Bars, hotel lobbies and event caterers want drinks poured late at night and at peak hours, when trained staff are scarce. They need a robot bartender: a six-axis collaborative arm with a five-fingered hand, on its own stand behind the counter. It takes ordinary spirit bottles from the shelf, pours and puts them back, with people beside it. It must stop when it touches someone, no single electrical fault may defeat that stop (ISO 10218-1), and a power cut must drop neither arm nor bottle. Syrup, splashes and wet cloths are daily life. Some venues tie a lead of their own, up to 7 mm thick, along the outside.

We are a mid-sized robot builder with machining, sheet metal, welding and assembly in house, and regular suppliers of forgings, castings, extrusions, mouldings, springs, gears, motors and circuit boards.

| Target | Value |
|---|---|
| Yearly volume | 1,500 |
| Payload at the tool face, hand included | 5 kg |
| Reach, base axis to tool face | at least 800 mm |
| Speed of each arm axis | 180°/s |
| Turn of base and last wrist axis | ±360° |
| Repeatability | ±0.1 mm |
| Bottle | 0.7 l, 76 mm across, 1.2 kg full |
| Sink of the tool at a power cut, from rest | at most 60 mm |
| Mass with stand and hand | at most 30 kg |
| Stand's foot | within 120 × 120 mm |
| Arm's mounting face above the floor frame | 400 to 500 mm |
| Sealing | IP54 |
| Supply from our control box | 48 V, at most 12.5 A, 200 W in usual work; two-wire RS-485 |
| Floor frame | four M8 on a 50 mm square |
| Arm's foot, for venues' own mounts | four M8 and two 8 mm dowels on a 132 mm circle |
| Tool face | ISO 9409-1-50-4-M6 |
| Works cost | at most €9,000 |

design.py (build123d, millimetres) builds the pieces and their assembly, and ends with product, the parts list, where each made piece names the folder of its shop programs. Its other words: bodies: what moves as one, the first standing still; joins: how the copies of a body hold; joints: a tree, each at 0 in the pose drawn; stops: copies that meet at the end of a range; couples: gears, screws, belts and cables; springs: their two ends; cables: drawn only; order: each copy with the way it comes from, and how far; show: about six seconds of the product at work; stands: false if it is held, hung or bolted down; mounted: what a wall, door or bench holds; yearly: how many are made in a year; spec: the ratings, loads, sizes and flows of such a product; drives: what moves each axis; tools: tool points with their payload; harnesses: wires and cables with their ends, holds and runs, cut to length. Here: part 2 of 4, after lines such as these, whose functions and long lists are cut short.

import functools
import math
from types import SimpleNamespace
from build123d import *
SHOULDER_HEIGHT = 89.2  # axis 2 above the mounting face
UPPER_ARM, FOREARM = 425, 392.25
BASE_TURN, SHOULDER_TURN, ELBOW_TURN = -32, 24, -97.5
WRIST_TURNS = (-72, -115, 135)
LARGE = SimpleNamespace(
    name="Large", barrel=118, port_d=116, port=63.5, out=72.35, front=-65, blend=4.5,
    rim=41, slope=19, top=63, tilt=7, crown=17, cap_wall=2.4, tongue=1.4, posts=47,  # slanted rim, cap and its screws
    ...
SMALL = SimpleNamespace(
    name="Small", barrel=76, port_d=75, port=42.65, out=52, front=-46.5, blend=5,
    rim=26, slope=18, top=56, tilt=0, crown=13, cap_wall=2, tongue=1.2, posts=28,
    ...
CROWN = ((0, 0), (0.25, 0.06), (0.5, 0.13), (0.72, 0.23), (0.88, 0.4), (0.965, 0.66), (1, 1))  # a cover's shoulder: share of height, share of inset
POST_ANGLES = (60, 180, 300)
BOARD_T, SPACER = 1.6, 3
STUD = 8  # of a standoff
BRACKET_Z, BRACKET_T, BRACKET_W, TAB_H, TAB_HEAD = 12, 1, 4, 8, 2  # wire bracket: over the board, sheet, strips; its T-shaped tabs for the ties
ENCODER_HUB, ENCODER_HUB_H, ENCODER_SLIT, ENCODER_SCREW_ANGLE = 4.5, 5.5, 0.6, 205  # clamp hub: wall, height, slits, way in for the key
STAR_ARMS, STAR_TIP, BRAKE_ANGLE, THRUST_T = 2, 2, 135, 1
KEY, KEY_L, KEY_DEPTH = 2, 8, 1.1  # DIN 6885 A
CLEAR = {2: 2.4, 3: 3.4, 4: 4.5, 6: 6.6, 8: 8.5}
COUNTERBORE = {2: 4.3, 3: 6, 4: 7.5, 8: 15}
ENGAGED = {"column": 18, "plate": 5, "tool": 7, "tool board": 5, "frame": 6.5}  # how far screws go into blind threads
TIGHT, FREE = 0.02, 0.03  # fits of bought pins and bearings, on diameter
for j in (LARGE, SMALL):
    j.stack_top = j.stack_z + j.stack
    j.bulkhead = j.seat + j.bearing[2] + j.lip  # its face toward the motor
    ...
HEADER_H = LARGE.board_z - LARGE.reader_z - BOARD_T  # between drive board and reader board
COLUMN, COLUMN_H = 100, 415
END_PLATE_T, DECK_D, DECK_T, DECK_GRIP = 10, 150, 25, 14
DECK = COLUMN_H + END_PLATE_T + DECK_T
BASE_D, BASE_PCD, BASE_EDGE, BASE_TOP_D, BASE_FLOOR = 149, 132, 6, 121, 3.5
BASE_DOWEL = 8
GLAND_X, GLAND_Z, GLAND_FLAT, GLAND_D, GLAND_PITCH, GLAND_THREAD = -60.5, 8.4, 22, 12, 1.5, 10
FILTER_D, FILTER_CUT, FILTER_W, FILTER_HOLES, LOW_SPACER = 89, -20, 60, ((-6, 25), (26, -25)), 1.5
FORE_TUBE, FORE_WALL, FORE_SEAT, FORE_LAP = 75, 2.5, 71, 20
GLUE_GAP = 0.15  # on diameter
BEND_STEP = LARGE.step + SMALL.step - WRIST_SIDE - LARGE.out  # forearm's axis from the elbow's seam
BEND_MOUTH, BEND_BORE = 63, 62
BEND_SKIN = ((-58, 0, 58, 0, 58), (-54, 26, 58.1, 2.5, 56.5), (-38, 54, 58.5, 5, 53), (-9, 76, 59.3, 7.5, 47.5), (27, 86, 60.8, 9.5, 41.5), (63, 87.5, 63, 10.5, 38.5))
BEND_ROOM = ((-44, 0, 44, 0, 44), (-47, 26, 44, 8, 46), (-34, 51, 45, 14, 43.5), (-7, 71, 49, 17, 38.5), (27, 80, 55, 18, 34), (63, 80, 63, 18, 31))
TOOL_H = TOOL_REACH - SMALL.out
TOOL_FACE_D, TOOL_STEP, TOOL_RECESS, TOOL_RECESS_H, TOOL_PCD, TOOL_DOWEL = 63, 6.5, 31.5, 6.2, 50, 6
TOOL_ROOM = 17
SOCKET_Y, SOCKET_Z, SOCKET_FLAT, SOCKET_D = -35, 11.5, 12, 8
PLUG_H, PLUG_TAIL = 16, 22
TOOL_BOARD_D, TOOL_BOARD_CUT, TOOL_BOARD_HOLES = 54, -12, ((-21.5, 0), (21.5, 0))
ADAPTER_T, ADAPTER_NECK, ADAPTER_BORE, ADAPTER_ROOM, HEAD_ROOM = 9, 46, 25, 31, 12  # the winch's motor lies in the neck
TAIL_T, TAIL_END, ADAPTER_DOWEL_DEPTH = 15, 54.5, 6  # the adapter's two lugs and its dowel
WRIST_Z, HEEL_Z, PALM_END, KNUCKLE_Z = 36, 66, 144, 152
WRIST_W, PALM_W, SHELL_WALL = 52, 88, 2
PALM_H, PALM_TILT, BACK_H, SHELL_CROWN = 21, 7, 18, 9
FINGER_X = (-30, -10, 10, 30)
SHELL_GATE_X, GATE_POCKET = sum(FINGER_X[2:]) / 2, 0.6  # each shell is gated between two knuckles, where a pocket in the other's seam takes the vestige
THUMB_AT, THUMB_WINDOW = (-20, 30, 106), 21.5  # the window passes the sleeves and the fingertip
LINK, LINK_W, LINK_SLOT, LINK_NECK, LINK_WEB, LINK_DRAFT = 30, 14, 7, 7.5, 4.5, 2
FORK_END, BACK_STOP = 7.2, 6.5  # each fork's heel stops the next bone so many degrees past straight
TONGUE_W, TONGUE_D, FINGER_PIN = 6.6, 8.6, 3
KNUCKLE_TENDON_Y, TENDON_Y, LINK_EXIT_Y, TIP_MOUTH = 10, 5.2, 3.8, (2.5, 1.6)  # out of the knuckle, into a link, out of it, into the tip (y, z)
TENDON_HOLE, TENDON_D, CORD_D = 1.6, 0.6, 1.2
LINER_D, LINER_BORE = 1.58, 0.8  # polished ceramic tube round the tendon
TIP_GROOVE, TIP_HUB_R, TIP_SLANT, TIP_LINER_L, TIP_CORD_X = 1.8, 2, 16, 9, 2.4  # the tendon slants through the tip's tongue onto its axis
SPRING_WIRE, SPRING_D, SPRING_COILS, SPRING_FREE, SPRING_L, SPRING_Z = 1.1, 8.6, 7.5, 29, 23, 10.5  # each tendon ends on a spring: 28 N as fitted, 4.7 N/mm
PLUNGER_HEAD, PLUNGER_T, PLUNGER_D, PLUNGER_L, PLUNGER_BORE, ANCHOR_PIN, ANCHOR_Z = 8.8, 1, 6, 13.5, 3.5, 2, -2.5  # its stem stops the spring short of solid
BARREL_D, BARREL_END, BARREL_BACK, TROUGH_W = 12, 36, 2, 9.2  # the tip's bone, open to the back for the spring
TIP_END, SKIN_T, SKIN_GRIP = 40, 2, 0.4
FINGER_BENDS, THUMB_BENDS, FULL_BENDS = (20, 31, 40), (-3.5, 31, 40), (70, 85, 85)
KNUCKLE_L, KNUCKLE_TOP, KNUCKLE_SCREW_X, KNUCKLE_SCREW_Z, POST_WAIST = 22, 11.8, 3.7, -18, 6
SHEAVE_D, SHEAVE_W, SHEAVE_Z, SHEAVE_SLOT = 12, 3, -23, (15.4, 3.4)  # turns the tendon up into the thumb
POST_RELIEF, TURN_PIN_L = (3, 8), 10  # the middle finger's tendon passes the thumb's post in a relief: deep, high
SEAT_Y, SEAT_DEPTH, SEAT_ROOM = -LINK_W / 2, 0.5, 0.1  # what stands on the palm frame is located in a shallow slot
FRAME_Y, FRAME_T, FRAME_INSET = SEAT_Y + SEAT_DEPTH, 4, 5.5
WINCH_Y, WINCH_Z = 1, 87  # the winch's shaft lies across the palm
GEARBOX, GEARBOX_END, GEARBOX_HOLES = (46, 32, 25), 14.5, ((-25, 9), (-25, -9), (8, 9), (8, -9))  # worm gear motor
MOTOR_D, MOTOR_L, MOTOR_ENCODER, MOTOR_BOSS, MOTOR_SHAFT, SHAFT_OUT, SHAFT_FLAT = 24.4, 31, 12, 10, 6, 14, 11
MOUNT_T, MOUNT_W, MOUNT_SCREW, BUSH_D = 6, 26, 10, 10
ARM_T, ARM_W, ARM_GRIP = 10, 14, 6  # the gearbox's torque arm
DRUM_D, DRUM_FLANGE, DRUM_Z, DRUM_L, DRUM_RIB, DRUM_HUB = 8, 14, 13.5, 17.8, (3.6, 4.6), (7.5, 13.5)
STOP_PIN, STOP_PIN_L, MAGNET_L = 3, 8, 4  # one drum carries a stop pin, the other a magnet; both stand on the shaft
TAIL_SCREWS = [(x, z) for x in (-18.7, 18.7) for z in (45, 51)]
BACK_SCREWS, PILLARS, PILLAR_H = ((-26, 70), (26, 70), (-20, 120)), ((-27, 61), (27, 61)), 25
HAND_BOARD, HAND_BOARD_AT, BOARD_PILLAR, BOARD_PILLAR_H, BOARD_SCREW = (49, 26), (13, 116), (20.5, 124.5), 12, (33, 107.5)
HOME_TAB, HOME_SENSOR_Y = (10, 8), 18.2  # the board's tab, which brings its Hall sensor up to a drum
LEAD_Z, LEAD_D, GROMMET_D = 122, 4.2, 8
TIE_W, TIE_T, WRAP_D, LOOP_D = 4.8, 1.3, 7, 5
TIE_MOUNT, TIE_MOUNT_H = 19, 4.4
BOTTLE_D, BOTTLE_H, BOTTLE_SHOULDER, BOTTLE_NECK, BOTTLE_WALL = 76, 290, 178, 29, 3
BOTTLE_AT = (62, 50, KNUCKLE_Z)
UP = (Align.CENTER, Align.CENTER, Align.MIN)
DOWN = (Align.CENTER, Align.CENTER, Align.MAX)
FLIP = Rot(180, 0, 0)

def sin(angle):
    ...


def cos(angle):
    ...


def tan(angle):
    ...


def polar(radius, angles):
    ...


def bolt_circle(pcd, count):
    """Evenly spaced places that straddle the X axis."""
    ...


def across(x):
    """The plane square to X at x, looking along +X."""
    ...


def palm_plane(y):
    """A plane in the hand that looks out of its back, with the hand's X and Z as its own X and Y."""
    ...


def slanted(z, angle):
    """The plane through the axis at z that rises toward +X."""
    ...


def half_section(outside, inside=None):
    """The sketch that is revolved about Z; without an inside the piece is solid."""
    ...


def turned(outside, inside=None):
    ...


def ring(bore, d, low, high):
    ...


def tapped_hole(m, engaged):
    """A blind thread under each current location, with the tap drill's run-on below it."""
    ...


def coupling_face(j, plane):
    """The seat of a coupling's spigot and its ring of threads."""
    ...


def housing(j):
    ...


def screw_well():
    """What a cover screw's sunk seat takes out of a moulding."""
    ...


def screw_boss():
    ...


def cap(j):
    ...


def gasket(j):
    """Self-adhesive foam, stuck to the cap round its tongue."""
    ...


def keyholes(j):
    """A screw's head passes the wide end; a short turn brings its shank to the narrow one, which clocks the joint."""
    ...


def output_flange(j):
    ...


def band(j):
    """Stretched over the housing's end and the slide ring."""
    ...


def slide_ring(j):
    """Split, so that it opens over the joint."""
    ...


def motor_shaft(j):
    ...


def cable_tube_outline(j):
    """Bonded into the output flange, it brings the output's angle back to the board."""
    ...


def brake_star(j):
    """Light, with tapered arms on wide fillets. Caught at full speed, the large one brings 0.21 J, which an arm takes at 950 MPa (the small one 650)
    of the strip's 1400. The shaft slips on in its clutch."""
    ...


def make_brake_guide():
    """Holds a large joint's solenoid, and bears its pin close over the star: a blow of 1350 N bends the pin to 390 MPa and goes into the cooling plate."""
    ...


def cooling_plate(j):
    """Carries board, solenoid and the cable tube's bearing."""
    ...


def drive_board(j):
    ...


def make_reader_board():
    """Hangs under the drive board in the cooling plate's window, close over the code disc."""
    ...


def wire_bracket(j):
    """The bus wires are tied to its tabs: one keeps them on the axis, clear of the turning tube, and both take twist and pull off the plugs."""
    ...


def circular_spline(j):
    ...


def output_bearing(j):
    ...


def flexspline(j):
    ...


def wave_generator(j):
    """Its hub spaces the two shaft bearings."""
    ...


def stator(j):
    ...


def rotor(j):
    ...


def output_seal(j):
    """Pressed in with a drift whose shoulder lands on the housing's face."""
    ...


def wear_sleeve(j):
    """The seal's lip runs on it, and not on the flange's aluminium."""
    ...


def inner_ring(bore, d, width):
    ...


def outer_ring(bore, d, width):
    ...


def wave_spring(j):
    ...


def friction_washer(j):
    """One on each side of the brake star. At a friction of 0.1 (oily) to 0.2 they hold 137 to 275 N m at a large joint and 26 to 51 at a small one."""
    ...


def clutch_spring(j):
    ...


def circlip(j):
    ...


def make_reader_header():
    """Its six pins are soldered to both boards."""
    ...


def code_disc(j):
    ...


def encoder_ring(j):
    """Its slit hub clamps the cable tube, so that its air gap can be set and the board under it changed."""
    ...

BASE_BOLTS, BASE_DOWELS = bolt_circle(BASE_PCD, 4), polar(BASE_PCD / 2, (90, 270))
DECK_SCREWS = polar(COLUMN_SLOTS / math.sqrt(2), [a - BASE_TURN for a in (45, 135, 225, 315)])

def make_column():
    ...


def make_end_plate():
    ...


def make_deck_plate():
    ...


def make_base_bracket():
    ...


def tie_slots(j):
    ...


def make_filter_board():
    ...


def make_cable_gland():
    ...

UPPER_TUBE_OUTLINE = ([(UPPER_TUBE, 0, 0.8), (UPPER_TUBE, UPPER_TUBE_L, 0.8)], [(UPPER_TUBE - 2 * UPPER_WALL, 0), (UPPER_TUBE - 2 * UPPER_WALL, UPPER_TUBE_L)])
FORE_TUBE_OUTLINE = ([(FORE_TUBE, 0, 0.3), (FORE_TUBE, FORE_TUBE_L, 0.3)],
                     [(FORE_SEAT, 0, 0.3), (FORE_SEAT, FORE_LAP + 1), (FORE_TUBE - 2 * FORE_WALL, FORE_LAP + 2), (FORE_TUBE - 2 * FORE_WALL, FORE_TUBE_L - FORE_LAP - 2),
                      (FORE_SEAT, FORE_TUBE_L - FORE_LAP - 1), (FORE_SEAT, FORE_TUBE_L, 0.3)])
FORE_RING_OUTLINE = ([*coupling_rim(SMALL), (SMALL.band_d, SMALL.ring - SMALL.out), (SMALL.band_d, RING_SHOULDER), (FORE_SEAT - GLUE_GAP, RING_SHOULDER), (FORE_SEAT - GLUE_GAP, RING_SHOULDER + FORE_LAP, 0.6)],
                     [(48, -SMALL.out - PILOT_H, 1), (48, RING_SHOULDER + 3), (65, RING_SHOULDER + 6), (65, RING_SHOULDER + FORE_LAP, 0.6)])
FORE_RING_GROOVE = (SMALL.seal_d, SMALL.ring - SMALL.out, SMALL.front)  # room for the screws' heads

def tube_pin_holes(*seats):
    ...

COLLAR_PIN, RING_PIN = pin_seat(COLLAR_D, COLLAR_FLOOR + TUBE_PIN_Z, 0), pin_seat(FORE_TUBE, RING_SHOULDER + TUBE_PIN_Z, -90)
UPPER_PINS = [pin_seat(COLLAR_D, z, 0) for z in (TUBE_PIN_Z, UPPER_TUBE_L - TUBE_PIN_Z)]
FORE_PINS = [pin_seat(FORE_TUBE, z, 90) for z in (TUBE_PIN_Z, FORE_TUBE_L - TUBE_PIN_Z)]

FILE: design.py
def make_upper_tube():
    with BuildPart() as piece:
        revolve(half_section(*UPPER_TUBE_OUTLINE), Axis.Z)
        tube_pin_holes(*UPPER_PINS)
    return piece.part


def make_forearm_tube():
    with BuildPart() as piece:
        revolve(half_section(*FORE_TUBE_OUTLINE), Axis.Z)
        tube_pin_holes(*FORE_PINS)
    return piece.part


def make_forearm_ring():
    root, low, high = FORE_RING_GROOVE
    with BuildPart() as piece:
        revolve(half_section(*FORE_RING_OUTLINE), Axis.Z)
        add(ring(root, FORE_TUBE + 1, low, high), mode=Mode.SUBTRACT)
        extrude(keyholes(SMALL), amount=SMALL.ring, mode=Mode.SUBTRACT)
        tube_pin_holes(RING_PIN)
    return piece.part


def bend_body(rows):
    sections = []
    for x0, z0, x1, z1, half in rows:
        outer, inner = Vector(x0, 0, z0), Vector(x1, 0, z1)
        middle = (outer + inner) / 2
        sections.append(Wire([Edge.make_ellipse((inner - middle).length, half, Plane(middle, inner - middle, (inner - middle).cross(Vector(0, 1, 0))))]))
    return Solid.make_loft(sections)


BEND_SPIGOT = Pos(0, 0, BEND_STEP) * Location(across(BEND_MOUTH))


def make_elbow_bend():
    with BuildPart() as piece:
        add(bend_body(BEND_SKIN))
        add(bend_body(BEND_ROOM), mode=Mode.SUBTRACT)
        with Locations(BEND_SPIGOT):
            add(turned([(FORE_SEAT - GLUE_GAP, 0), (FORE_SEAT - GLUE_GAP, FORE_LAP, 0.4)], [(BEND_BORE + 1, 0), (BEND_BORE + 1, FORE_LAP)]))
        coupling_face(LARGE, FLIP)
        tube_pin_holes(BEND_SPIGOT * FORE_PINS[0])
    return piece.part


# ================================================================ Tool flange
TOOL_OUTLINE = ([(SMALL.port_d, 0, 0.3), (SMALL.port_d, TOOL_H - TOOL_STEP, 1.5), (TOOL_FACE_D, TOOL_H - TOOL_STEP), (TOOL_FACE_D, TOOL_H, 0.6)],
                [(SMALL.pilot, 0, 0.4), (SMALL.pilot, TOOL_ROOM), (0, TOOL_ROOM), (0, TOOL_H - TOOL_RECESS_H), (TOOL_RECESS, TOOL_H - TOOL_RECESS_H), (TOOL_RECESS, TOOL_H, 0.5)])
TOOL_BOLTS, TOOL_DOWEL_AT = bolt_circle(TOOL_PCD, 4), (0, -TOOL_PCD / 2)
SOCKET_SEAT = Location(Plane((0, SOCKET_Y, SOCKET_Z), (1, 0, 0), (0, -1, 0)))


def make_tool_flange():
    with BuildPart() as piece:
        revolve(half_section(*TOOL_OUTLINE), Axis.Z)
        with Locations((0, 0, TOOL_H)):
            with Locations(*TOOL_BOLTS):
                tapped_hole(6, ENGAGED["tool"])
            with Locations(TOOL_DOWEL_AT):
                Hole(TOOL_DOWEL / 2, TOOL_RECESS_H)  # H7 by ISO 9409-1, for an m6 dowel
                Hole(TOOL_DOWEL / 2 - 0.1, TOOL_RECESS_H + 0.8)
        with Locations(FLIP), Locations(*bolt_circle(SMALL.pcd, SMALL.bolts)):
            tapped_hole(SMALL.bolt, SMALL.bolt_l - SMALL.ring)
        with Locations(Pos(0, 0, TOOL_ROOM) * FLIP), Locations(*TOOL_BOARD_HOLES):
            tapped_hole(3, ENGAGED["tool board"])
        with Locations(SOCKET_SEAT):
            Box(SMALL.port_d, SOCKET_FLAT, 5, align=UP, mode=Mode.SUBTRACT)
            Hole(SOCKET_D / 2, 9)
    return piece.part


def make_tool_board():
    with BuildPart() as piece:
        with BuildSketch():
            Circle(TOOL_BOARD_D / 2)
            split(bisect_by=Plane.XZ.offset(-TOOL_BOARD_CUT), keep=Keep.BOTTOM)
            add(tie_slots(SMALL), mode=Mode.SUBTRACT)
            with Locations(*TOOL_BOARD_HOLES):
                Circle(1.6, mode=Mode.SUBTRACT)
        extrude(amount=BOARD_T)
    return piece.part


def make_tool_socket():
    with BuildPart() as piece:
        revolve(half_section([(SOCKET_D, -7), (SOCKET_D, 0), (10, 0), (10, 2), (SOCKET_D, 2), (SOCKET_D, 8)]), Axis.Z)
        with Locations((0, 0, 3)):
            Cylinder(2.9, 5, align=UP, mode=Mode.SUBTRACT)
            with Locations((0, 0), *bolt_circle(3.6, 7)):
                Cylinder(0.3, 4, align=UP)
    return piece.part


def make_tool_plug():
    with BuildPart() as piece:
        revolve(half_section([(10.5, 2), (10.5, 10), (10, 10), (10, PLUG_H + 5.5, 1)], [(SOCKET_D, 2), (SOCKET_D, 8.5), (0, 8.5), (0, PLUG_H + 5.5)]), Axis.Z)
        with Locations(Plane((0, 0, PLUG_H), z_dir=(0, 1, 0))):
            Cone(4.2, 3.2, PLUG_TAIL, align=UP)
    return piece.part


# ================================================================ Hand
ADAPTER_OUTLINE = ([(TOOL_RECESS - 0.05, -3, 0.5), (TOOL_RECESS - 0.05, 0), (TOOL_FACE_D, 0, 0.5), (TOOL_FACE_D, ADAPTER_T, 0.5), (ADAPTER_NECK, ADAPTER_T), (ADAPTER_NECK, TAIL_END, 0.5)],
                   [(ADAPTER_BORE, -3), (ADAPTER_BORE, ADAPTER_T / 2), (ADAPTER_ROOM, ADAPTER_T / 2), (ADAPTER_ROOM, TAIL_END, 0.5)])
NECK_END, FRAME_START = WRIST_Z - 0.5, WRIST_Z + FRAME_INSET
GEARBOX_FACE, GEARBOX_REAR = GEARBOX[2] / 2, GEARBOX_END - GEARBOX[0]  # from the middle of the shaft
MOUNT_X, ARM_AT = DRUM_Z + DRUM_L + 0.2, (-GEARBOX_FACE - ARM_T / 2, WINCH_Z + GEARBOX_HOLES[0][0])
KNUCKLE_SCREWS = [(x + side * KNUCKLE_SCREW_X, KNUCKLE_Z + KNUCKLE_SCREW_Z) for x in FINGER_X for side in (-1, 1)]
POST_SCREWS = [(THUMB_AT[0] + side * KNUCKLE_SCREW_X, THUMB_AT[2]) for side in (-1, 1)]
MOUNT_SCREWS = [(end * (MOUNT_X + MOUNT_T / 2), WINCH_Z + side * MOUNT_SCREW) for end in (-1, 1) for side in (-1, 1)]
ARM_SCREWS = [(ARM_AT[0], ARM_AT[1] + side * KNUCKLE_SCREW_X) for side in (-1, 1)]
FRAME_SCREWS = KNUCKLE_SCREWS + POST_SCREWS + MOUNT_SCREWS + ARM_SCREWS
# The palm frame's slots: middle, then length, width and direction of the foot that stands there
FRAME_SEATS = [*[((x, KNUCKLE_Z + KNUCKLE_SCREW_Z), 2 * (KNUCKLE_L + KNUCKLE_SCREW_Z) + 1, LINK_W, 90) for x in FINGER_X], (THUMB_AT[::2], LINK_W, POST_WAIST, 0),
               *[((end * (MOUNT_X + MOUNT_T / 2), WINCH_Z), MOUNT_W, MOUNT_T, 90) for end in (-1, 1)], (ARM_AT, ARM_T, ARM_W, 0)]
SEAT_R = 2.5
POST_L = THUMB_AT[1] - SEAT_Y


def make_hand_adapter():
    with BuildPart() as piece:
        revolve(half_section(*ADAPTER_OUTLINE), Axis.Z)
        with Locations((0, 0, TAIL_END)), Locations(*TOOL_BOLTS):
            CounterBoreHole(CLEAR[6] / 2, HEAD_ROOM / 2, TAIL_END - ADAPTER_T)
        with Locations(TOOL_DOWEL_AT):
            Cylinder((TOOL_DOWEL + FREE) / 2, ADAPTER_DOWEL_DEPTH, align=UP, mode=Mode.SUBTRACT)
            Cylinder(TOOL_DOWEL / 2 - 0.1, ADAPTER_DOWEL_DEPTH + 0.8, align=UP, mode=Mode.SUBTRACT)
        with BuildSketch(Plane.YZ):  # the lugs' flats, and the seat and shoulder for the palm frame
            for y, z, side in ((TAIL_T / 2, NECK_END, Align.MIN), (-TAIL_T / 2, NECK_END, Align.MAX), (FRAME_Y, FRAME_START, Align.MAX)):
                with Locations((y, z)):
                    Rectangle(ADAPTER_NECK, TAIL_END, align=(side, Align.MIN))
        extrude(amount=ADAPTER_NECK, both=True, mode=Mode.SUBTRACT)
        with Locations(palm_plane(FRAME_Y)), Locations(*TAIL_SCREWS):
            tapped_hole(3, ENGAGED["frame"])
    return piece.part


def palm_outline(inset=0):
    """The palm seen from its back: X across, Y from the tool face toward the knuckles."""
    half, wrist = PALM_W / 2 - inset, WRIST_W / 2 - 0.6 * inset
    with BuildSketch(mode=Mode.PRIVATE) as outline:
        Polygon((wrist, WRIST_Z + inset), (half, HEEL_Z + 0.3 * inset), (half, PALM_END - inset), (-half, PALM_END - inset), (-half, HEEL_Z + 0.3 * inset), (-wrist, WRIST_Z + inset), align=None)
        fillet(outline.vertices().group_by(Axis.Y)[1], 40 - inset)
        fillet(outline.vertices().group_by(Axis.Y)[0], 12)
        fillet(outline.vertices().group_by(Axis.Y)[-1], 6 - 0.3 * inset)
    return outline.sketch


def palm_frame_outline():
    """Forked round the winch's gearbox."""
    with BuildSketch(mode=Mode.PRIVATE) as outline:
        add(palm_outline(FRAME_INSET))
        RectangleRounded(GEARBOX[2] + 1, 2 * (WINCH_Z + GEARBOX_END) + 1, 1, mode=Mode.SUBTRACT)
    return outline.sketch


def frame_seat(at, length, width, angle):
    with BuildSketch(mode=Mode.PRIVATE) as slot:
        with Locations(at):
            RectangleRounded(length + 2 * SEAT_R, width + SEAT_ROOM, SEAT_R, rotation=angle)
    return slot.sketch


def make_palm_frame():
    with BuildPart() as piece:
        extrude(palm_frame_outline(), amount=FRAME_T)
        for seat in FRAME_SEATS:
            extrude(frame_seat(*seat), amount=SEAT_DEPTH, mode=Mode.SUBTRACT)
        with Locations(*FRAME_SCREWS, *TAIL_SCREWS):
            Hole(CLEAR[3] / 2)
        with Locations(*BACK_SCREWS, *PILLARS, BOARD_PILLAR, BOARD_SCREW):
            Hole(3 / 2)
    return piece.part


def shell_dome(side, wall=0):
    """Half of the hand's body, on the palm's side (1) or the back's (-1); with a wall, the room in it."""
    height, tilt = (PALM_H, PALM_TILT) if side > 0 else (BACK_H, 0)
    middle, low = (WRIST_Z + PALM_END) / 2, -0.5 if wall else 0
    sections = [Pos(0, side * (low + share * (height - wall - low)), middle) * Rot(90 + tilt * share, 0, 0) * Pos(0, -middle) * palm_outline(wall * (1 - 0.4 * inset) + inset * SHELL_CROWN).wire()
                for share, inset in CROWN]
    return Solid.make_loft(sections)


def shell_seats(side):
    seats = [(x, FRAME_Y + PILLAR_H, z) for x, z in PILLARS] + [(BOARD_PILLAR[0], FRAME_Y + SPACER + BOARD_T + BOARD_PILLAR_H, BOARD_PILLAR[1])]
    return [Pos(at) * Rot(-90 * side, 0, 0) for at in (seats if side > 0 else [(x, FRAME_Y - FRAME_T, z) for x, z in BACK_SCREWS])]


def shell_notches(side):
    """Ways through the seam for the winch's motor, the adapter's lugs, the lead and each knuckle, and the pocket for the other shell's gate."""
    with BuildPart(mode=Mode.PRIVATE) as notches:
        with Locations((0, 0, WRIST_Z + 2)):
            Cylinder(ADAPTER_ROOM / 2 - 1, 12, rotation=(0, 0, -90 * side))
        with Locations((-PALM_W / 2, 0, LEAD_Z)):
            Cylinder(GROMMET_D / 2, 10, rotation=(0, 90, -90 * side))
        for z, places, width, top in ((WRIST_Z - 4, [0], ADAPTER_NECK, TAIL_T / 2), (PALM_END - 9, FINGER_X, LINK_W, KNUCKLE_TOP if side > 0 else LINK_W / 2)):
            half, high = width / 2 + 0.3, side * (top + 0.4)
            with BuildSketch(Plane.XY.offset(z)), Locations(*[(x, 0) for x in places]):
                Polygon((half + 0.5, -high), (half, high), (-half, high), (-half - 0.5, -high), align=None)
            extrude(amount=10, dir=(0, 0, 1))
        with Locations((-side * SHELL_GATE_X, 0, PALM_END - SHELL_WALL)):
            Box(LINK_W, 2 * GATE_POCKET, 3 * SHELL_WALL)
    return notches.part


def thumb_window():
    with BuildPart(mode=Mode.PRIVATE) as window:
        with BuildSketch(Plane((THUMB_AT[0], 10, THUMB_AT[2]), (1, 0, 0), (0, 1, 0))):
            RectangleRounded(THUMB_WINDOW, THUMB_WINDOW, 4)
        extrude(amount=PALM_H, taper=3)
    return window.part


def shell_outside(side):
    with BuildPart(mode=Mode.PRIVATE) as body:
        add(shell_dome(side))
        with Locations(*shell_seats(side)):
            add(screw_well(), mode=Mode.SUBTRACT)
        if side > 0:
            add(thumb_window(), mode=Mode.SUBTRACT)
    return body.part


def shell_room(side):
    with BuildPart(mode=Mode.PRIVATE) as room:
        add(shell_dome(side, SHELL_WALL))
        with Locations(*shell_seats(side)):
            add(screw_boss(), mode=Mode.SUBTRACT)
    return room.part


def hand_shell(side):
    with BuildPart() as piece:
        add(shell_outside(side))
        add(shell_room(side), mode=Mode.SUBTRACT)
        add(shell_notches(side), mode=Mode.SUBTRACT)
    return piece.part


def phalanx(plan, side_view, pockets=()):
    """A die-cast finger bone along Z with its tongue at the origin: half its plan, drafted both ways from the parting, within its side view."""
    plan = [(TONGUE_W / 2, -LINK_NECK), (TONGUE_W / 2, LINK_NECK), (LINK_W / 2, LINK_NECK), *plan]
    with BuildPart(mode=Mode.PRIVATE) as piece:
        with BuildSketch(palm_plane(0)):
            Polygon(*plan, *[(-x, z) for x, z in plan[::-1]], align=None)
        extrude(amount=LINK_W / 2 + 1, taper=LINK_DRAFT, both=True)
        with BuildSketch(Plane.YZ):
            with Locations((0, LINK_NECK / 2)):
                SlotCenterToCenter(LINK_NECK, TONGUE_D, rotation=90)  # the return cord rides over the tongue
            add(side_view)
        extrude(amount=LINK_W, both=True, mode=Mode.INTERSECT)
        for plane in pockets:
            with BuildSketch(plane):
                RectangleRounded(LINK_SLOT, LINK - 2 * (LINK_NECK + LINK_WEB), 1.5)
            extrude(amount=LINK_W / 2, taper=-2 * LINK_DRAFT, mode=Mode.SUBTRACT)
    return piece.part


def fork_side(start, pin):
    """A fork's cheek: round on the palm's side; on the back a square heel stops the next bone."""
    half, end = LINK_W / 2, pin + FORK_END
    with BuildSketch(mode=Mode.PRIVATE) as view:
        Polygon((-half, start), (half, start), (half, end), (0, end), (-half, end - half * tan(LINK_DRAFT)), align=None)
        fillet(view.vertices().sort_by_distance((half, end, 0))[0], half - 0.1)
    return view.sketch


def finger_link_casting():
    end, root = LINK + LINK_W, LINK - LINK_NECK
    return phalanx([(LINK_W / 2, end), (LINK_SLOT / 2, end), (LINK_SLOT / 2, root)], fork_side(LINK_NECK - 0.2, LINK),
                   [Plane((0, side * 1.5, LINK / 2), (1, 0, 0), (0, side, 0)) for side in (-1, 1)])


TROUGH_END = SPRING_Z + SPRING_L + PLUNGER_T


def tip_barrel(d):
    with BuildPart(mode=Mode.PRIVATE) as barrel:
        with BuildSketch(Plane.XZ) as side:
            Polygon((0, LINK_NECK + 1), (d / 2, LINK_NECK + 1), (d / 2, BARREL_END), (0, BARREL_END + 0.3), align=None)
            fillet(side.vertices().sort_by_distance((d / 2, BARREL_END, 0))[0], 2)
        revolve(axis=Axis.Z)
    return barrel.part


def tip_trough():
    """The spring's bed, drafted toward the finger's back."""
    r, deep = TROUGH_W / 2, LINK_W / 2 + 1
    with BuildPart(mode=Mode.PRIVATE) as trough:
        with BuildSketch():
            Circle(r)
            Polygon((r, 0), (-r, 0), (-r - deep * tan(LINK_DRAFT), -deep), (r + deep * tan(LINK_DRAFT), -deep), align=None)
        extrude(amount=TIP_END)
        with BuildSketch(Plane.YZ):
            Polygon((r, SPRING_Z), (r, TROUGH_END), (-deep, TROUGH_END + (r + deep) * tan(1)), (-deep, SPRING_Z - (r + deep) * tan(1)), align=None)
        extrude(amount=LINK_W, both=True, mode=Mode.INTERSECT)
    return trough.part


def tip_link_casting():
    with BuildSketch(mode=Mode.PRIVATE) as view:
        with Locations((0, LINK_NECK + LINK_WEB / 2)):
            Rectangle(LINK_W, LINK_WEB + 0.4)
    with BuildPart(mode=Mode.PRIVATE) as groove:  # lets the tendon down to its liner
        with BuildSketch(palm_plane(0)), Locations((0, TIP_MOUTH[1] + TIP_GROOVE / 2)):
            SlotOverall(TONGUE_D + 2, TIP_GROOVE, rotation=90, align=(Align.MAX, Align.CENTER))
        extrude(amount=TONGUE_D, dir=(0, 1, 0), taper=-2 * LINK_DRAFT)
        Cylinder(TIP_HUB_R, TONGUE_W, rotation=(0, 90, 0), mode=Mode.SUBTRACT)
    with BuildPart(mode=Mode.PRIVATE) as piece:
        add(tip_barrel(BARREL_D))
        split(bisect_by=palm_plane(-BARREL_BACK), keep=Keep.BOTTOM)
        add(phalanx([(LINK_W / 2, LINK_NECK + LINK_WEB)], view.sketch))
        add(groove.part, mode=Mode.SUBTRACT)
        add(tip_trough(), mode=Mode.SUBTRACT)
    return piece.part


def pin_hole(z, d):
    with Locations((0, 0, z)):
        Cylinder(d / 2, LINK_W + 2, rotation=(0, 90, 0), mode=Mode.SUBTRACT)


def cord_holes(places):
    with Locations(*places):
        Hole(TENDON_HOLE / 2)


PIN_RUNS, PIN_HOLDS = FINGER_PIN + 0.05, FINGER_PIN - TIGHT
CORD_AT = (0, -TENDON_Y)
KNUCKLE_WAYS, POST_WAYS, TIP_CORD_AT = (CORD_AT, (0, KNUCKLE_TENDON_Y)), (CORD_AT, (0, TENDON_Y)), (TIP_CORD_X, -TENDON_Y)
LINK_WAY = Plane((0, LINK_EXIT_Y, LINK - LINK_NECK), (1, 0, 0), (0, LINK_EXIT_Y - TENDON_Y, LINK - 2 * LINK_NECK))
TIP_WAY = Plane((0, *TIP_MOUTH), (1, 0, 0), (0, sin(TIP_SLANT), -cos(TIP_SLANT)))


def make_finger_link():
    with BuildPart() as piece:
        add(finger_link_casting())
        pin_hole(0, PIN_RUNS)
        pin_hole(LINK, PIN_HOLDS)
        cord_holes([CORD_AT, LINK_WAY])
    return piece.part


def make_tip_link():
    with BuildPart() as piece:
        add(tip_link_casting())
        pin_hole(0, PIN_RUNS)
        cord_holes([TIP_CORD_AT, TIP_WAY])
    return piece.part


def make_tendon_spring():
    return ring(SPRING_D - 2 * SPRING_WIRE, SPRING_D, 0, SPRING_L)


PLUNGER_OUTLINE = ([(PLUNGER_D, -PLUNGER_L, 0.4), (PLUNGER_D, 0), (PLUNGER_HEAD, 0), (PLUNGER_HEAD, PLUNGER_T)], [(PLUNGER_BORE, -PLUNGER_L, 0.3), (PLUNGER_BORE, PLUNGER_T)])


def make_spring_plunger():
    """The tendon's spliced eye lies in its bore, round a cross pin."""
    with BuildPart() as piece:
        revolve(half_section(*PLUNGER_OUTLINE), Axis.Z)
        pin_hole(ANCHOR_Z, ANCHOR_PIN + FREE)
    return piece.part


def knuckle_side():
    """It rises on the palm's side, to give the tendon its longest lever."""
    with BuildSketch(mode=Mode.PRIVATE) as view:
        add(fork_side(-KNUCKLE_L, 0))
        with Locations((0, -KNUCKLE_L)):
            Rectangle(KNUCKLE_TOP, KNUCKLE_L - LINK_NECK, align=(Align.MIN, Align.MIN))
        fillet(view.vertices().sort_by_distance((LINK_W / 2, -LINK_NECK, 0))[0], 2.6)
        fillet(view.vertices().group_by(Axis.X)[-1], 0.8)
    return view.sketch


def thumb_post_side():
    with BuildSketch(mode=Mode.PRIVATE) as view:
        add(fork_side(-LINK_NECK - 2 * LINK_WEB, 0))
        Rectangle(POST_WAIST, POST_L, align=(Align.CENTER, Align.MAX))
        fillet(view.vertices().group_by(Axis.Y)[1].sort_by(Axis.X)[1:3], 2.6)
    return view.sketch


def fork_post(side_view, ways):
    with BuildPart(mode=Mode.PRIVATE) as piece:
        extrude(Plane.YZ * side_view, amount=LINK_W / 2, both=True)
        Box(LINK_SLOT, 2 * LINK_W, 2 * LINK_NECK, mode=Mode.SUBTRACT)
        pin_hole(0, PIN_HOLDS)
        cord_holes(ways)
    return piece.part


def make_knuckle():
    with BuildPart() as piece:
        add(fork_post(knuckle_side(), KNUCKLE_WAYS))
        with Locations(palm_plane(SEAT_Y)), Locations((-KNUCKLE_SCREW_X, KNUCKLE_SCREW_Z), (KNUCKLE_SCREW_X, KNUCKLE_SCREW_Z)):
            tapped_hole(3, ENGAGED["frame"])
    return piece.part


def make_thumb_post():
    with BuildPart() as piece:
        add(fork_post(thumb_post_side(), POST_WAYS))
        with Locations(Pos(0, 0, -POST_L) * FLIP), Locations((-KNUCKLE_SCREW_X, 0), (KNUCKLE_SCREW_X, 0)):
            tapped_hole(3, ENGAGED["frame"])
        with BuildSketch(palm_plane(0)), Locations((0, SHEAVE_Z)):
            SlotOverall(*SHEAVE_SLOT, rotation=90)
        extrude(amount=LINK_W, both=True, mode=Mode.SUBTRACT)
        pin_hole(SHEAVE_Z, PIN_HOLDS)
        with Locations((-LINK_W / 2, 0, SHEAVE_Z)):
            Box(2 * POST_RELIEF[0], LINK_W, POST_RELIEF[1], mode=Mode.SUBTRACT)
    return piece.part


def make_thumb_sheave():
    half, floor = SHEAVE_W / 2, 2 * TENDON_Y - TENDON_D
    return turned([(SHEAVE_D, -half), (SHEAVE_D, 0.5 - half), (floor, -0.4), (floor, 0.4), (SHEAVE_D, half - 0.5), (SHEAVE_D, half)], [(PIN_RUNS, -half), (PIN_RUNS, half)])


def tendon_liner(length):
    return ring(LINER_BORE, LINER_D, -length, 0)


def make_finger_sleeve():
    """Soft, and stretched onto its link."""
    with BuildPart() as piece:
        with BuildSketch(Plane.XY.offset(LINK_NECK + 1)):
            RectangleRounded(LINK_W + 2 * SKIN_T, LINK_W + 2 * SKIN_T, 4)
            RectangleRounded(LINK_W - SKIN_GRIP, LINK_W - SKIN_GRIP, 0.5, mode=Mode.SUBTRACT)
        extrude(amount=LINK - 2 * LINK_NECK - 2)
    return piece.part


def fingertip_skin():
    full, start = LINK_W + 2 * SKIN_T, LINK_NECK + 1
    with BuildPart(mode=Mode.PRIVATE) as skin:
        for z, size, corner in ((start, full, 4), (15, full - 0.1, 5), (22, full - 0.4, 7), (29, full - 1.2, 7.6), (34, 14.8, 7), (38, 10.6, 5), (TIP_END, 5, 2.3)):
            with BuildSketch(Plane.XY.offset(z)):
                RectangleRounded(size, size, corner)
        loft()
    return skin.part


def fingertip_socket():
    with BuildPart(mode=Mode.PRIVATE) as socket:
        with Locations((0, 0, LINK_NECK)):
            Box(LINK_W - SKIN_GRIP, LINK_W - SKIN_GRIP, LINK_WEB + 1.5, align=UP)  # with room for the cord's knot
        add(tip_barrel(BARREL_D - SKIN_GRIP))
    return socket.part


def make_fingertip():
    with BuildPart() as piece:
        add(fingertip_skin())
        add(fingertip_socket(), mode=Mode.SUBTRACT)
    return piece.part


def motor_mount_outline():
    """About the winch's shaft; its foot lies toward -Y."""
    with BuildSketch(mode=Mode.PRIVATE) as outline:
        Rectangle(MOUNT_W, 2 * (WINCH_Y - SEAT_Y))
        fillet(outline.vertices().group_by(Axis.Y)[-1], 6)
    return outline.sketch


MOUNT_FEET = [(side * MOUNT_SCREW, SEAT_Y - WINCH_Y, MOUNT_T / 2) for side in (-1, 1)]

ARM_H = WINCH_Y + GEARBOX_HOLES[0][1] - SEAT_Y
ARM_FEET = [(side * KNUCKLE_SCREW_X, -ARM_H, ARM_T / 2) for side in (-1, 1)]


def make_motor_mount():
    """Two of them bear the drums and the tendons' pull; the gear motor hangs between them on its shaft."""
    with BuildPart() as piece:
        extrude(motor_mount_outline(), amount=MOUNT_T)
        with Locations((0, 0, MOUNT_T)):
            CounterSinkHole((BUSH_D + FREE) / 2, BUSH_D / 2 + 0.3, counter_sink_angle=90)
        with Locations(*MOUNT_FEET), Locations(Rot(90, 0, 0)):
            tapped_hole(3, ENGAGED["frame"])
    return piece.part


def torque_arm_outline():
    """About its screw in the gearbox; its foot lies toward -Y."""
    with BuildSketch(mode=Mode.PRIVATE) as outline:
        with Locations((0, -ARM_H)):
            Rectangle(ARM_W, ARM_H + 5, align=(Align.CENTER, Align.MIN))
        fillet(outline.vertices().group_by(Axis.Y)[-1], 5)
    return outline.sketch


def make_torque_arm():
    with BuildPart() as piece:
        extrude(torque_arm_outline(), amount=ARM_T)
        with Locations((0, 0, ARM_T)):
            CounterBoreHole(CLEAR[3] / 2, COUNTERBORE[3] / 2, ARM_T - ARM_GRIP)
        with Locations(*ARM_FEET), Locations(Rot(90, 0, 0)):
            tapped_hole(3, ENGAGED["frame"])
    return piece.part


DRUM_BORE, DRUM_DEPTH, DRUM_JOURNAL = MOTOR_SHAFT + FREE, GEARBOX_FACE + SHAFT_OUT - DRUM_Z + 0.3, MOTOR_SHAFT - 0.02
DRUM_OUTLINE = ([(DRUM_FLANGE, 0, 0.3), (DRUM_FLANGE, DRUM_L, 0.3), (DRUM_JOURNAL, DRUM_L), (DRUM_JOURNAL, DRUM_L + MOUNT_T, 0.4)], [(0, 0), (0, DRUM_L + MOUNT_T)])
DRUM_GROOVES = ((1, DRUM_RIB[0]), (DRUM_RIB[1], DRUM_HUB[0]), (DRUM_HUB[1], DRUM_L - 1))
DRUM_SCREW_Z, DRUM_EYE_AT, DRUM_EYE = sum(DRUM_HUB) / 2, (5.1, 0), 2


def make_winch_drum():
    """Each tendon has a groove of its own, in line with its digit except for the two inner fingers."""
    with BuildPart() as piece:
        revolve(half_section(*DRUM_OUTLINE), Axis.Z)
        for groove in DRUM_GROOVES:
            add(ring(DRUM_D, DRUM_FLANGE + 1, *groove), mode=Mode.SUBTRACT)
        add(turned([(DRUM_BORE + 0.6, 0), (DRUM_BORE, 0.3), (DRUM_BORE, DRUM_DEPTH), (MOTOR_SHAFT - 0.1, DRUM_DEPTH), (MOTOR_SHAFT - 0.1, DRUM_DEPTH + 0.8)]), mode=Mode.SUBTRACT)
        with Locations(Pos(0, 0, DRUM_SCREW_Z) * Rot(-90, 0, 0)):
            Cylinder(4 / 2, DRUM_FLANGE, align=DOWN, mode=Mode.SUBTRACT)
            Cylinder((STOP_PIN + FREE) / 2, DRUM_FLANGE, align=UP, mode=Mode.SUBTRACT)
        with Locations(DRUM_EYE_AT):  # the tendons are tied through the hub
            Hole(DRUM_EYE / 2)
    return piece.part


MOTOR_LEADS = (GEARBOX_REAR - MOTOR_L - 2, 0, -MOTOR_D / 2 - 1.6)  # where they leave the encoder


def make_winch_motor():
    """Worm gearbox about the middle of its shaft, with motor and encoder toward -X."""
    with BuildPart() as piece:
        with BuildSketch(), Locations((GEARBOX_END - GEARBOX[0] / 2, 0)):
            RectangleRounded(*GEARBOX[:2], 3)
        extrude(amount=GEARBOX_FACE, both=True)
        Cylinder(MOTOR_BOSS / 2, GEARBOX[2] + 1.6)
        Hole(MOTOR_SHAFT / 2 + 0.05)
        with Locations((0, 0, GEARBOX_FACE)), Locations(*GEARBOX_HOLES):
            Hole(3 / 2, 5)
        with Locations(across(GEARBOX_REAR - MOTOR_L)):
            add(turned([(20, -MOTOR_ENCODER, 1), (20, 0), (MOTOR_D, 0, 1), (MOTOR_D, MOTOR_L)]))
        with Locations((MOTOR_LEADS[0], 0, 0)):
            Box(6, 6, 0.8 - MOTOR_LEADS[2], align=(Align.MAX, Align.CENTER, Align.MAX))
    return piece.part


def make_winch_shaft():
    end = GEARBOX_FACE + SHAFT_OUT
    with BuildPart() as piece:
        revolve(half_section([(MOTOR_SHAFT, -end, 0.4), (MOTOR_SHAFT, end, 0.4)]), Axis.Z)
        with Locations((0, -MOTOR_SHAFT / 2, -end), (0, -MOTOR_SHAFT / 2, end)):
            Box(MOTOR_SHAFT, 1, 2 * SHAFT_FLAT, mode=Mode.SUBTRACT)
    return piece.part


HAND_BOARD_HOLES = [(x - HAND_BOARD_AT[0], HAND_BOARD_AT[1] - z) for x, z in (BOARD_PILLAR, BOARD_SCREW)]
HOME_SENSOR = (DRUM_Z + DRUM_SCREW_Z - HAND_BOARD_AT[0], HOME_SENSOR_Y)


def make_hand_board():
    with BuildPart() as piece:
        with BuildSketch() as outline:
            Rectangle(*HAND_BOARD)
            with Locations((HOME_SENSOR[0], (HAND_BOARD[1] + HOME_TAB[1]) / 2)):
                Rectangle(*HOME_TAB)
            fillet(outline.vertices(), 2)
            with Locations(*HAND_BOARD_HOLES):
                Circle(1.6, mode=Mode.SUBTRACT)
        extrude(amount=BOARD_T)
    return piece.part


def make_grommet():
    return turned([(11, -4.6, 0.5), (11, -2.8), (GROMMET_D, -2.8), (GROMMET_D, 0), (11, 0), (11, 2, 0.8)], [(LEAD_D, -4.6), (LEAD_D, 2)])


def cable_tie(tube):
    """Drawn tight round a tube and the lead that lies on it at +X."""
    with BuildPart() as piece:
        for grow, mode in ((TIE_T, Mode.ADD), (0, Mode.SUBTRACT)):
            big, small, apart = tube / 2 + grow, WRAP_D / 2 + grow, (tube + WRAP_D) / 2
            turn = math.degrees(math.acos((big - small) / apart))
            with BuildSketch():
                Circle(big)
                with Locations((apart, 0)):
                    Circle(small)
                Polygon(*polar(big, (turn, -turn)), *[(apart + x, y) for x, y in polar(small, (-turn, turn))], align=None)
            extrude(amount=TIE_W / 2, both=True, mode=mode)
        with PolarLocations(tube / 2 + 3, 1, -50):
            Box(5.4, 8, 7.9)
    return piece.part


def make_tie_mount():
    """Its foam pad takes the barrel's curve."""
    with BuildPart() as piece:
        with BuildSketch():
            RectangleRounded(TIE_MOUNT, TIE_MOUNT, 1)
        extrude(amount=TIE_MOUNT_H / 2, both=True)
        with BuildSketch(Plane.XY.offset(TIE_MOUNT_H / 2)):
            RectangleRounded(2 * TIE_W + 2, 2 * TIE_W + 2, 2)
        extrude(amount=TIE_MOUNT_H / 2, taper=20)
        with Locations((0, 0, TIE_MOUNT_H / 2)), PolarLocations(0, 2, angular_range=180):
            Box(TIE_MOUNT, TIE_W + 0.2, TIE_T + 0.1, align=UP, mode=Mode.SUBTRACT)
        with Locations((0, 0, -LARGE.barrel / 2)):
            Cylinder(LARGE.barrel / 2, 2 * TIE_MOUNT, rotation=(0, 90, 0), mode=Mode.SUBTRACT)
    return piece.part


def make_bottle():
    with BuildPart() as piece:
        for wall, mode in ((0, Mode.ADD), (BOTTLE_WALL, Mode.SUBTRACT)):
            body, throat, floor = BOTTLE_D / 2 - wall, BOTTLE_NECK / 2 - 1.6 * wall, 2 * wall
            with BuildSketch(Plane.XZ) as side:
                Polygon((0, floor), (body, floor), (body, BOTTLE_SHOULDER + 10 - wall), (throat + 1, BOTTLE_SHOULDER + 30 - wall), (throat, BOTTLE_H - 30), (throat, BOTTLE_H), (0, BOTTLE_H), align=None)
                corners = side.vertices().filter_by(lambda v: v.X > 1).sort_by(Axis.Y)
                for corner, radius in zip(corners, (7, 28, 16)):
                    fillet(side.vertices().sort_by_distance(corner)[0], radius)
            revolve(axis=Axis.Z, mode=mode)
    return piece.part


def make_pourer_stopper():
    plug = BOTTLE_NECK - 3.2 * BOTTLE_WALL + 0.2
    return turned([(plug, -22, 1), (plug, 0), (BOTTLE_NECK, 0), (BOTTLE_NECK, 8, 2), (12, 14)], [(7, -22), (7, 14)])


def make_pourer_spout():
    return turned([(7, -20), (7, 20), (4.5, 66)], [(6, -20), (6, 20), (3.5, 66)])


# ================================================================ Standard parts
HEAD_D, KEY_AF = {2: 3.8, 3: 5.5, 4: 7, 6: 10, 8: 13}, {2: 1.5, 2.5: 2, 3: 2.5, 4: 3, 6: 5, 8: 6}


def socket_screw(outline, key, depth):
    with BuildPart() as piece:
        revolve(half_section(outline), Axis.Z)
        with BuildSketch(Plane.XY.offset(outline[-1][1])):
            RegularPolygon(key / 2, 6, major_radius=False)
        extrude(amount=-depth, mode=Mode.SUBTRACT)
    return piece.part


@functools.cache
def cap_screw(m, length):
    return socket_screw([(m, -length, 0.1 * m), (m, 0), (HEAD_D[m], 0), (HEAD_D[m], m, 0.1 * m)], KEY_AF[m], 0.55 * m)


@functools.cache
def button_screw(m, length):
    return socket_screw([(m, -length, 0.1 * m), (m, 0), (1.9 * m, 0), (1.9 * m, 0.1 * m), (1.5 * m, 0.37 * m), (0.9 * m, 0.55 * m)], KEY_AF[m] - 0.5, 0.35 * m)


@functools.cache
def countersunk_screw(m, length):
    return socket_screw([(m, -length, 0.1 * m), (m, -0.62 * m), (2.24 * m, 0)], KEY_AF[m] - 0.5, 0.44 * m)


@functools.cache
def set_screw(m, length):
    return socket_screw([(m, -length, 0.12 * m), (m, 0)], m / 2, 1.5)


@functools.cache
def hexagon_screw(m, length, washer):
    """With its captive washer, on which it stands."""
    with BuildPart() as piece:
        revolve(half_section([(m, washer - length, 0.1 * m), (m, 0), (2 * m, 0), (2 * m, washer)]), Axis.Z)
        with BuildSketch(Plane.XY.offset(washer)):
            RegularPolygon(HEAD_D[m] / 2, 6, major_radius=False, rotation=30)
        extrude(amount={3: 2, 4: 2.8}[m])
    return piece.part


@functools.cache
def standoff(length, stud):
    with BuildPart() as piece:
        with BuildSketch():
            RegularPolygon(5.5 / 2, 6, major_radius=False)
        extrude(amount=length)
        Cylinder(3 / 2, stud, align=DOWN)
        with Locations((0, 0, length)):
            Hole(3 / 2, STUD)
    return piece.part


@functools.cache
def dowel(d, length):
    return turned([(d, 0, 0.1 * d), (d, length, 0.1 * d)])


def make_shaft_key():
    with BuildPart() as piece:
        with BuildSketch():
            SlotOverall(KEY_L, KEY)
        extrude(amount=KEY)
    return piece.part


# ================================================================ The made pieces of each joint size
def make_large_housing():
    return housing(LARGE)


def make_small_housing():
    return housing(SMALL)


def make_large_cap():
    return cap(LARGE)


def make_small_cap():
    return cap(SMALL)


def make_large_gasket():
    return gasket(LARGE)


def make_small_gasket():
    return gasket(SMALL)


def make_large_output_flange():
    return output_flange(LARGE)


def make_small_output_flange():
    return output_flange(SMALL)


def make_large_band():
    return band(LARGE)


def make_small_band():
    return band(SMALL)


def make_large_slide_ring():
    return slide_ring(LARGE)


def make_small_slide_ring():
    return slide_ring(SMALL)


def make_large_motor_shaft():
    return motor_shaft(LARGE)


def make_small_motor_shaft():
    return motor_shaft(SMALL)


def make_large_cable_tube():
    return turned(*cable_tube_outline(LARGE))


def make_small_cable_tube():
    return turned(*cable_tube_outline(SMALL))


def make_large_brake_star():
    return brake_star(LARGE)


def make_small_brake_star():
    return brake_star(SMALL)


def make_large_cooling_plate():
    return cooling_plate(LARGE)


def make_small_cooling_plate():
    return cooling_plate(SMALL)


def make_large_drive_board():
    return drive_board(LARGE)


def make_small_drive_board():
    return drive_board(SMALL)


def make_large_wire_bracket():
    return wire_bracket(LARGE)


def make_small_wire_bracket():
    return wire_bracket(SMALL)


def make_palm_shell():
    return hand_shell(1)


def make_back_shell():
    return hand_shell(-1)


# ================================================================ Where everything stands
def up(z):
    return Pos(0, 0, z)


def spin(angle):
    return Rot(0, 0, angle)


def on_port(j):
    """From a joint to the output flange that is coupled to its port."""
    return Location(across(j.step))


BASE = up(DECK) * spin(BASE_TURN)
BASE_JOINT = up(DECK + SHOULDER_HEIGHT)
SHOULDER = BASE_JOINT * on_port(LARGE) * spin(SHOULDER_TURN)
ELBOW = SHOULDER * Pos(UPPER_ARM, 0, 0) * spin(180)
BEND = ELBOW * spin(ELBOW_TURN) * up(-LARGE.out) * FLIP
WRIST_1 = BEND * Pos(FOREARM, 0, BEND_STEP) * spin(180)
WRIST_2 = WRIST_1 * spin(WRIST_TURNS[0]) * on_port(SMALL).inverse()
WRIST_3 = WRIST_2 * spin(WRIST_TURNS[1]) * on_port(SMALL).inverse()
TOOL = WRIST_3 * spin(WRIST_TURNS[2]) * up(-SMALL.out) * FLIP
HAND = TOOL * up(TOOL_H)
LARGE.at, SMALL.at = [BASE_JOINT, SHOULDER, ELBOW], [WRIST_1, WRIST_2, WRIST_3]
LARGE.outputs = [BASE * up(SHOULDER_HEIGHT), BASE_JOINT * on_port(LARGE), ELBOW * spin(ELBOW_TURN)]
SMALL.outputs = [at * spin(turn) for at, turn in zip(SMALL.at, WRIST_TURNS)]
JOINTS = [(j, at) for j in (LARGE, SMALL) for at in j.at]
UPPER, FORE, FORE_RING = SHOULDER * Location(across(LARGE.port)), BEND * BEND_SPIGOT, WRIST_1 * on_port(SMALL)
GLAND = BASE * Location(Plane((GLAND_X, 0, GLAND_Z), (0, 0, 1), (-1, 0, 0)))
FILTER = BASE * up(BASE_FLOOR + LOW_SPACER)
TOOL_BOARD = TOOL * up(TOOL_ROOM - LOW_SPACER) * Rot(0, 180, 0)
WINCH = HAND * Location(Plane((0, WINCH_Y, WINCH_Z), (0, 0, 1), (-1, 0, 0)))
WINCH_ENDS, TORQUE_ARM = [WINCH, WINCH * Rot(0, 180, 0)], WINCH * Pos(*GEARBOX_HOLES[0], GEARBOX_FACE)
BOTTLE = HAND * Pos(BOTTLE_AT) * Rot(0, -90, 0)
GROMMET = HAND * Pos(-PALM_W / 2, 0, LEAD_Z) * Rot(0, -90, 0)
UPPER_TIES = [UPPER * up(z) * spin(turn) for z, turn in ((42, 140), (235, 150))]
FORE_TIES = [FORE * up(z) * spin(turn) for z, turn in ((5, 15), (19, 15), (34, 15), (185, 25))]
ELBOW_MOUNT = ELBOW * spin(209) * up(-14) * Location(across(LARGE.barrel / 2))


def on_frame(x, z, y=0):
    """Standing on the palm frame, y above it."""
    return HAND * Pos(x, FRAME_Y + y, z) * Rot(-90, 0, 0)


def under_frame(x, z, y=0):
    return HAND * Pos(x, FRAME_Y - FRAME_T - y, z) * Rot(90, 0, 0)


def bones(root, bends):
    """The three bones of a digit, each at its pin."""
    places = [root * Rot(-bends[0], 0, 0)]
    for bend in bends[1:]:
        places.append(places[-1] * up(LINK) * Rot(-bend, 0, 0))
    return places


ROOTS = [HAND * Pos(x, 0, KNUCKLE_Z) for x in FINGER_X] + [HAND * Location(Plane(THUMB_AT, (-1, 0, 0), (0, 1, 0)))]
BENDS = [FINGER_BENDS] * 4 + [THUMB_BENDS]
DIGITS = [bones(root, bends) for root, bends in zip(ROOTS, BENDS)]
SHEAVE = ROOTS[4] * up(SHEAVE_Z) * Location(across(0))
TIPS, PLUNGER = [digit[2] for digit in DIGITS], up(SPRING_Z + SPRING_L)
ON_WINCH_SHAFT = Pos(0, MOTOR_SHAFT / 2, DRUM_Z + DRUM_SCREW_Z) * Rot(-90, 0, 0)


def each(places, piece, *inside):
    """Copies of a piece: in every place, once for each location inside it."""
    return [place * spot * piece for place in places for spot in inside or [Location()]]


def screw_ring(pcd, count, z, turn=Location()):
    return [spin((k + 0.5) * 360 / count) * Pos(pcd / 2, 0, z) * turn for k in range(count)]


def coupling_screws(j):
    return screw_ring(j.pcd, j.bolts, j.ring - j.out)


def standoff_places(j, z, bracket=True):
    """Two of a cap's three posts are in two lengths, with the wire bracket between them."""
    return [at * Pos(x, y, z) for at in j.at for x, y in polar(j.posts, POST_ANGLES[::2] if bracket else POST_ANGLES[1:2])]


TOP_STANDOFF = LARGE.standoffs[0] - BRACKET_Z - BRACKET_T


def shaft_bearings(j):
    return [place for at, output in zip(j.at, j.outputs) for place in (output * up(j.nose), at * up(j.seat))]


if __name__ == "__main__":
    assembly = Compound(children=[
        Location() * make_column(),  # Column-1
        up(COLUMN_H) * make_end_plate(),  # End plate-1
        BASE * up(-DECK_T) * make_deck_plate(),  # Deck plate-1
        *each([BASE], cap_screw(8, 40), *[Pos(x, y, DECK_GRIP - DECK_T) for x, y in DECK_SCREWS]),  # Column screw
        *each([BASE], dowel(BASE_DOWEL, 20), *[Pos(x, y, -14) for x, y in BASE_DOWELS]),  # Base dowel
        BASE * make_base_bracket(),  # Base bracket-1
        *each([BASE], cap_screw(8, 25), *[Pos(x, y, BASE_EDGE) for x, y in BASE_BOLTS]),  # Base bolt
        GLAND * make_cable_gland(),  # Cable gland-1
        FILTER * make_filter_board(),  # Filter board-1
        *each([FILTER * Pos(at) for at in FILTER_HOLES] + [TOOL_BOARD * Pos(at) for at in TOOL_BOARD_HOLES], ring(3.2, 6, -LOW_SPACER, 0)),  # Low spacer
        *each([FILTER * Pos(*at, BOARD_T) for at in FILTER_HOLES], button_screw(2.5, 6)),  # Filter screw
        *each(LARGE.at, make_large_housing()),  # Large housing
        *each(LARGE.at, make_large_cap()),  # Large cap
        *each(LARGE.at, make_large_gasket(), Location(slanted(LARGE.rim, LARGE.slope))),  # Large gasket
        *each(LARGE.at, make_large_band()),  # Large band
        *each(LARGE.at, make_large_slide_ring()),  # Large slide ring
        *each(LARGE.outputs, make_large_output_flange()),  # Large output flange
        *each(LARGE.outputs, hexagon_screw(LARGE.bolt, LARGE.bolt_l, LARGE.washer), *coupling_screws(LARGE)),  # Large coupling screw
        *each(LARGE.outputs, cap_screw(LARGE.bolt, LARGE.out_l), *screw_ring(LARGE.out_pcd, LARGE.gear_bolts, LARGE.gear_face - LARGE.out_grip, FLIP)),  # Large output screw
        *each(LARGE.at, output_seal(LARGE)),  # Large seal
        *each(LARGE.outputs, wear_sleeve(LARGE)),  # Large wear sleeve
        *each(LARGE.outputs, circular_spline(LARGE)),  # Large circular spline
        *each(LARGE.at, output_bearing(LARGE)),  # Large output bearing
        *each(LARGE.at, flexspline(LARGE)),  # Large flexspline
        *each(LARGE.at, wave_generator(LARGE)),  # Large wave generator
        *each(LARGE.at, cap_screw(LARGE.bolt, LARGE.gear_l), *screw_ring(LARGE.pcd, LARGE.gear_bolts, LARGE.race, FLIP)),  # Large gear screw
        *each(LARGE.at, make_large_motor_shaft()),  # Large motor shaft
        *each(shaft_bearings(LARGE), inner_ring(*LARGE.bearing)),  # Large shaft bearing inner
        *each(shaft_bearings(LARGE), outer_ring(*LARGE.bearing)),  # Large shaft bearing outer
        *each(LARGE.outputs, wave_spring(LARGE)),  # Large wave spring
        *each(LARGE.at, stator(LARGE)),  # Large stator
        *each(LARGE.at, rotor(LARGE)),  # Large rotor
        *each(LARGE.at, clutch_spring(LARGE)),  # Large clutch spring
        *each(LARGE.at, friction_washer(LARGE), up(LARGE.star_z - THRUST_T), up(LARGE.star_z + LARGE.star_t)),  # Large friction washer
        *each(LARGE.at, circlip(LARGE), up(LARGE.clip_z)),  # Large circlip
        *each(LARGE.at, make_large_brake_star(), up(LARGE.star_z)),  # Large brake star
        *each(LARGE.at, code_disc(LARGE)),  # Large code disc
        *each(LARGE.outputs, make_large_cable_tube()),  # Large cable tube
        *each(LARGE.outputs, inner_ring(*LARGE.tube_bearing), up(LARGE.ledge)),  # Large tube bearing inner
        *each(LARGE.at, outer_ring(*LARGE.tube_bearing), up(LARGE.ledge)),  # Large tube bearing outer
        *each(LARGE.at, make_large_cooling_plate(), up(LARGE.ledge)),  # Large cooling plate
        *each(LARGE.at, make_brake_guide(), Pos(*LARGE.pin_at, LARGE.ledge)),  # Brake guide
        *each(LARGE.at, make_large_drive_board(), up(LARGE.board_z)),  # Large drive board
        *each(LARGE.at, encoder_ring(LARGE), spin(ENCODER_SCREW_ANGLE)),  # Large encoder ring
        *each(LARGE.at, make_large_wire_bracket(), up(LARGE.bracket_z)),  # Large wire bracket
        *each(SMALL.at, make_small_housing()),  # Small housing
        *each(SMALL.at, make_small_cap()),  # Small cap
        *each(SMALL.at, make_small_gasket(), Location(slanted(SMALL.rim, SMALL.slope))),  # Small gasket
        *each([*SMALL.at, FORE_RING], make_small_band()),  # Small band
        *each([*SMALL.at, FORE_RING], make_small_slide_ring()),  # Small slide ring
        *each(SMALL.outputs, make_small_output_flange()),  # Small output flange
        *each([*SMALL.outputs, FORE_RING], hexagon_screw(SMALL.bolt, SMALL.bolt_l, SMALL.washer), *coupling_screws(SMALL)),  # Small coupling screw
        *each(SMALL.outputs, cap_screw(SMALL.bolt, SMALL.out_l), *screw_ring(SMALL.out_pcd, SMALL.gear_bolts, SMALL.gear_face - SMALL.out_grip, FLIP)),  # Small output screw
        *each(SMALL.at, output_seal(SMALL)),  # Small seal
        *each(SMALL.outputs, wear_sleeve(SMALL)),  # Small wear sleeve
        *each(SMALL.outputs, circular_spline(SMALL)),  # Small circular spline
        *each(SMALL.at, output_bearing(SMALL)),  # Small output bearing
        *each(SMALL.at, flexspline(SMALL)),  # Small flexspline
        *each(SMALL.at, wave_generator(SMALL)),  # Small wave generator
        *each(SMALL.at, cap_screw(SMALL.bolt, SMALL.gear_l), *screw_ring(SMALL.pcd, SMALL.gear_bolts, SMALL.race, FLIP)),  # Small gear screw
        *each(SMALL.at, make_small_motor_shaft()),  # Small motor shaft
        *each(shaft_bearings(SMALL), inner_ring(*SMALL.bearing)),  # Small shaft bearing inner
        *each(shaft_bearings(SMALL), outer_ring(*SMALL.bearing)),  # Small shaft bearing outer
        *each(SMALL.outputs, wave_spring(SMALL)),  # Small wave spring
        *each(SMALL.at, stator(SMALL)),  # Small stator
        *each(SMALL.at, rotor(SMALL)),  # Small rotor
        *each(SMALL.at, clutch_spring(SMALL)),  # Small clutch spring
        *each(SMALL.at, friction_washer(SMALL), up(SMALL.star_z - THRUST_T), up(SMALL.star_z + SMALL.star_t)),  # Small friction washer
        *each(SMALL.at, circlip(SMALL), up(SMALL.clip_z)),  # Small circlip
        *each(SMALL.at, make_small_brake_star(), up(SMALL.star_z)),  # Small brake star
        *each(SMALL.at, code_disc(SMALL)),  # Small code disc
        *each(SMALL.outputs, make_small_cable_tube()),  # Small cable tube
        *each(SMALL.outputs, inner_ring(*SMALL.tube_bearing), up(SMALL.ledge)),  # Small tube bearing inner
        *each(SMALL.at, outer_ring(*SMALL.tube_bearing), up(SMALL.ledge)),  # Small tube bearing outer
        *each(SMALL.at, make_small_cooling_plate(), up(SMALL.ledge)),  # Small cooling plate
        *each(SMALL.at, make_small_drive_board(), up(SMALL.board_z)),  # Small drive board
        *each(SMALL.at, encoder_ring(SMALL), spin(ENCODER_SCREW_ANGLE)),  # Small encoder ring
        *each(SMALL.at, make_small_wire_bracket(), up(SMALL.bracket_z)),  # Small wire bracket
        *each([at * spin(ENCODER_SCREW_ANGLE) * Pos(j.clamp_at) * Location(across(0)) for j, at in JOINTS], cap_screw(2, 6)),  # Encoder screw
        *each([at * Pos(0, j.reader_y, j.reader_z) for j, at in JOINTS], make_reader_board()),  # Reader board
        *each([at * Pos(0, j.reader_y, j.board_z - HEADER_H) for j, at in JOINTS], make_reader_header()),  # Reader header
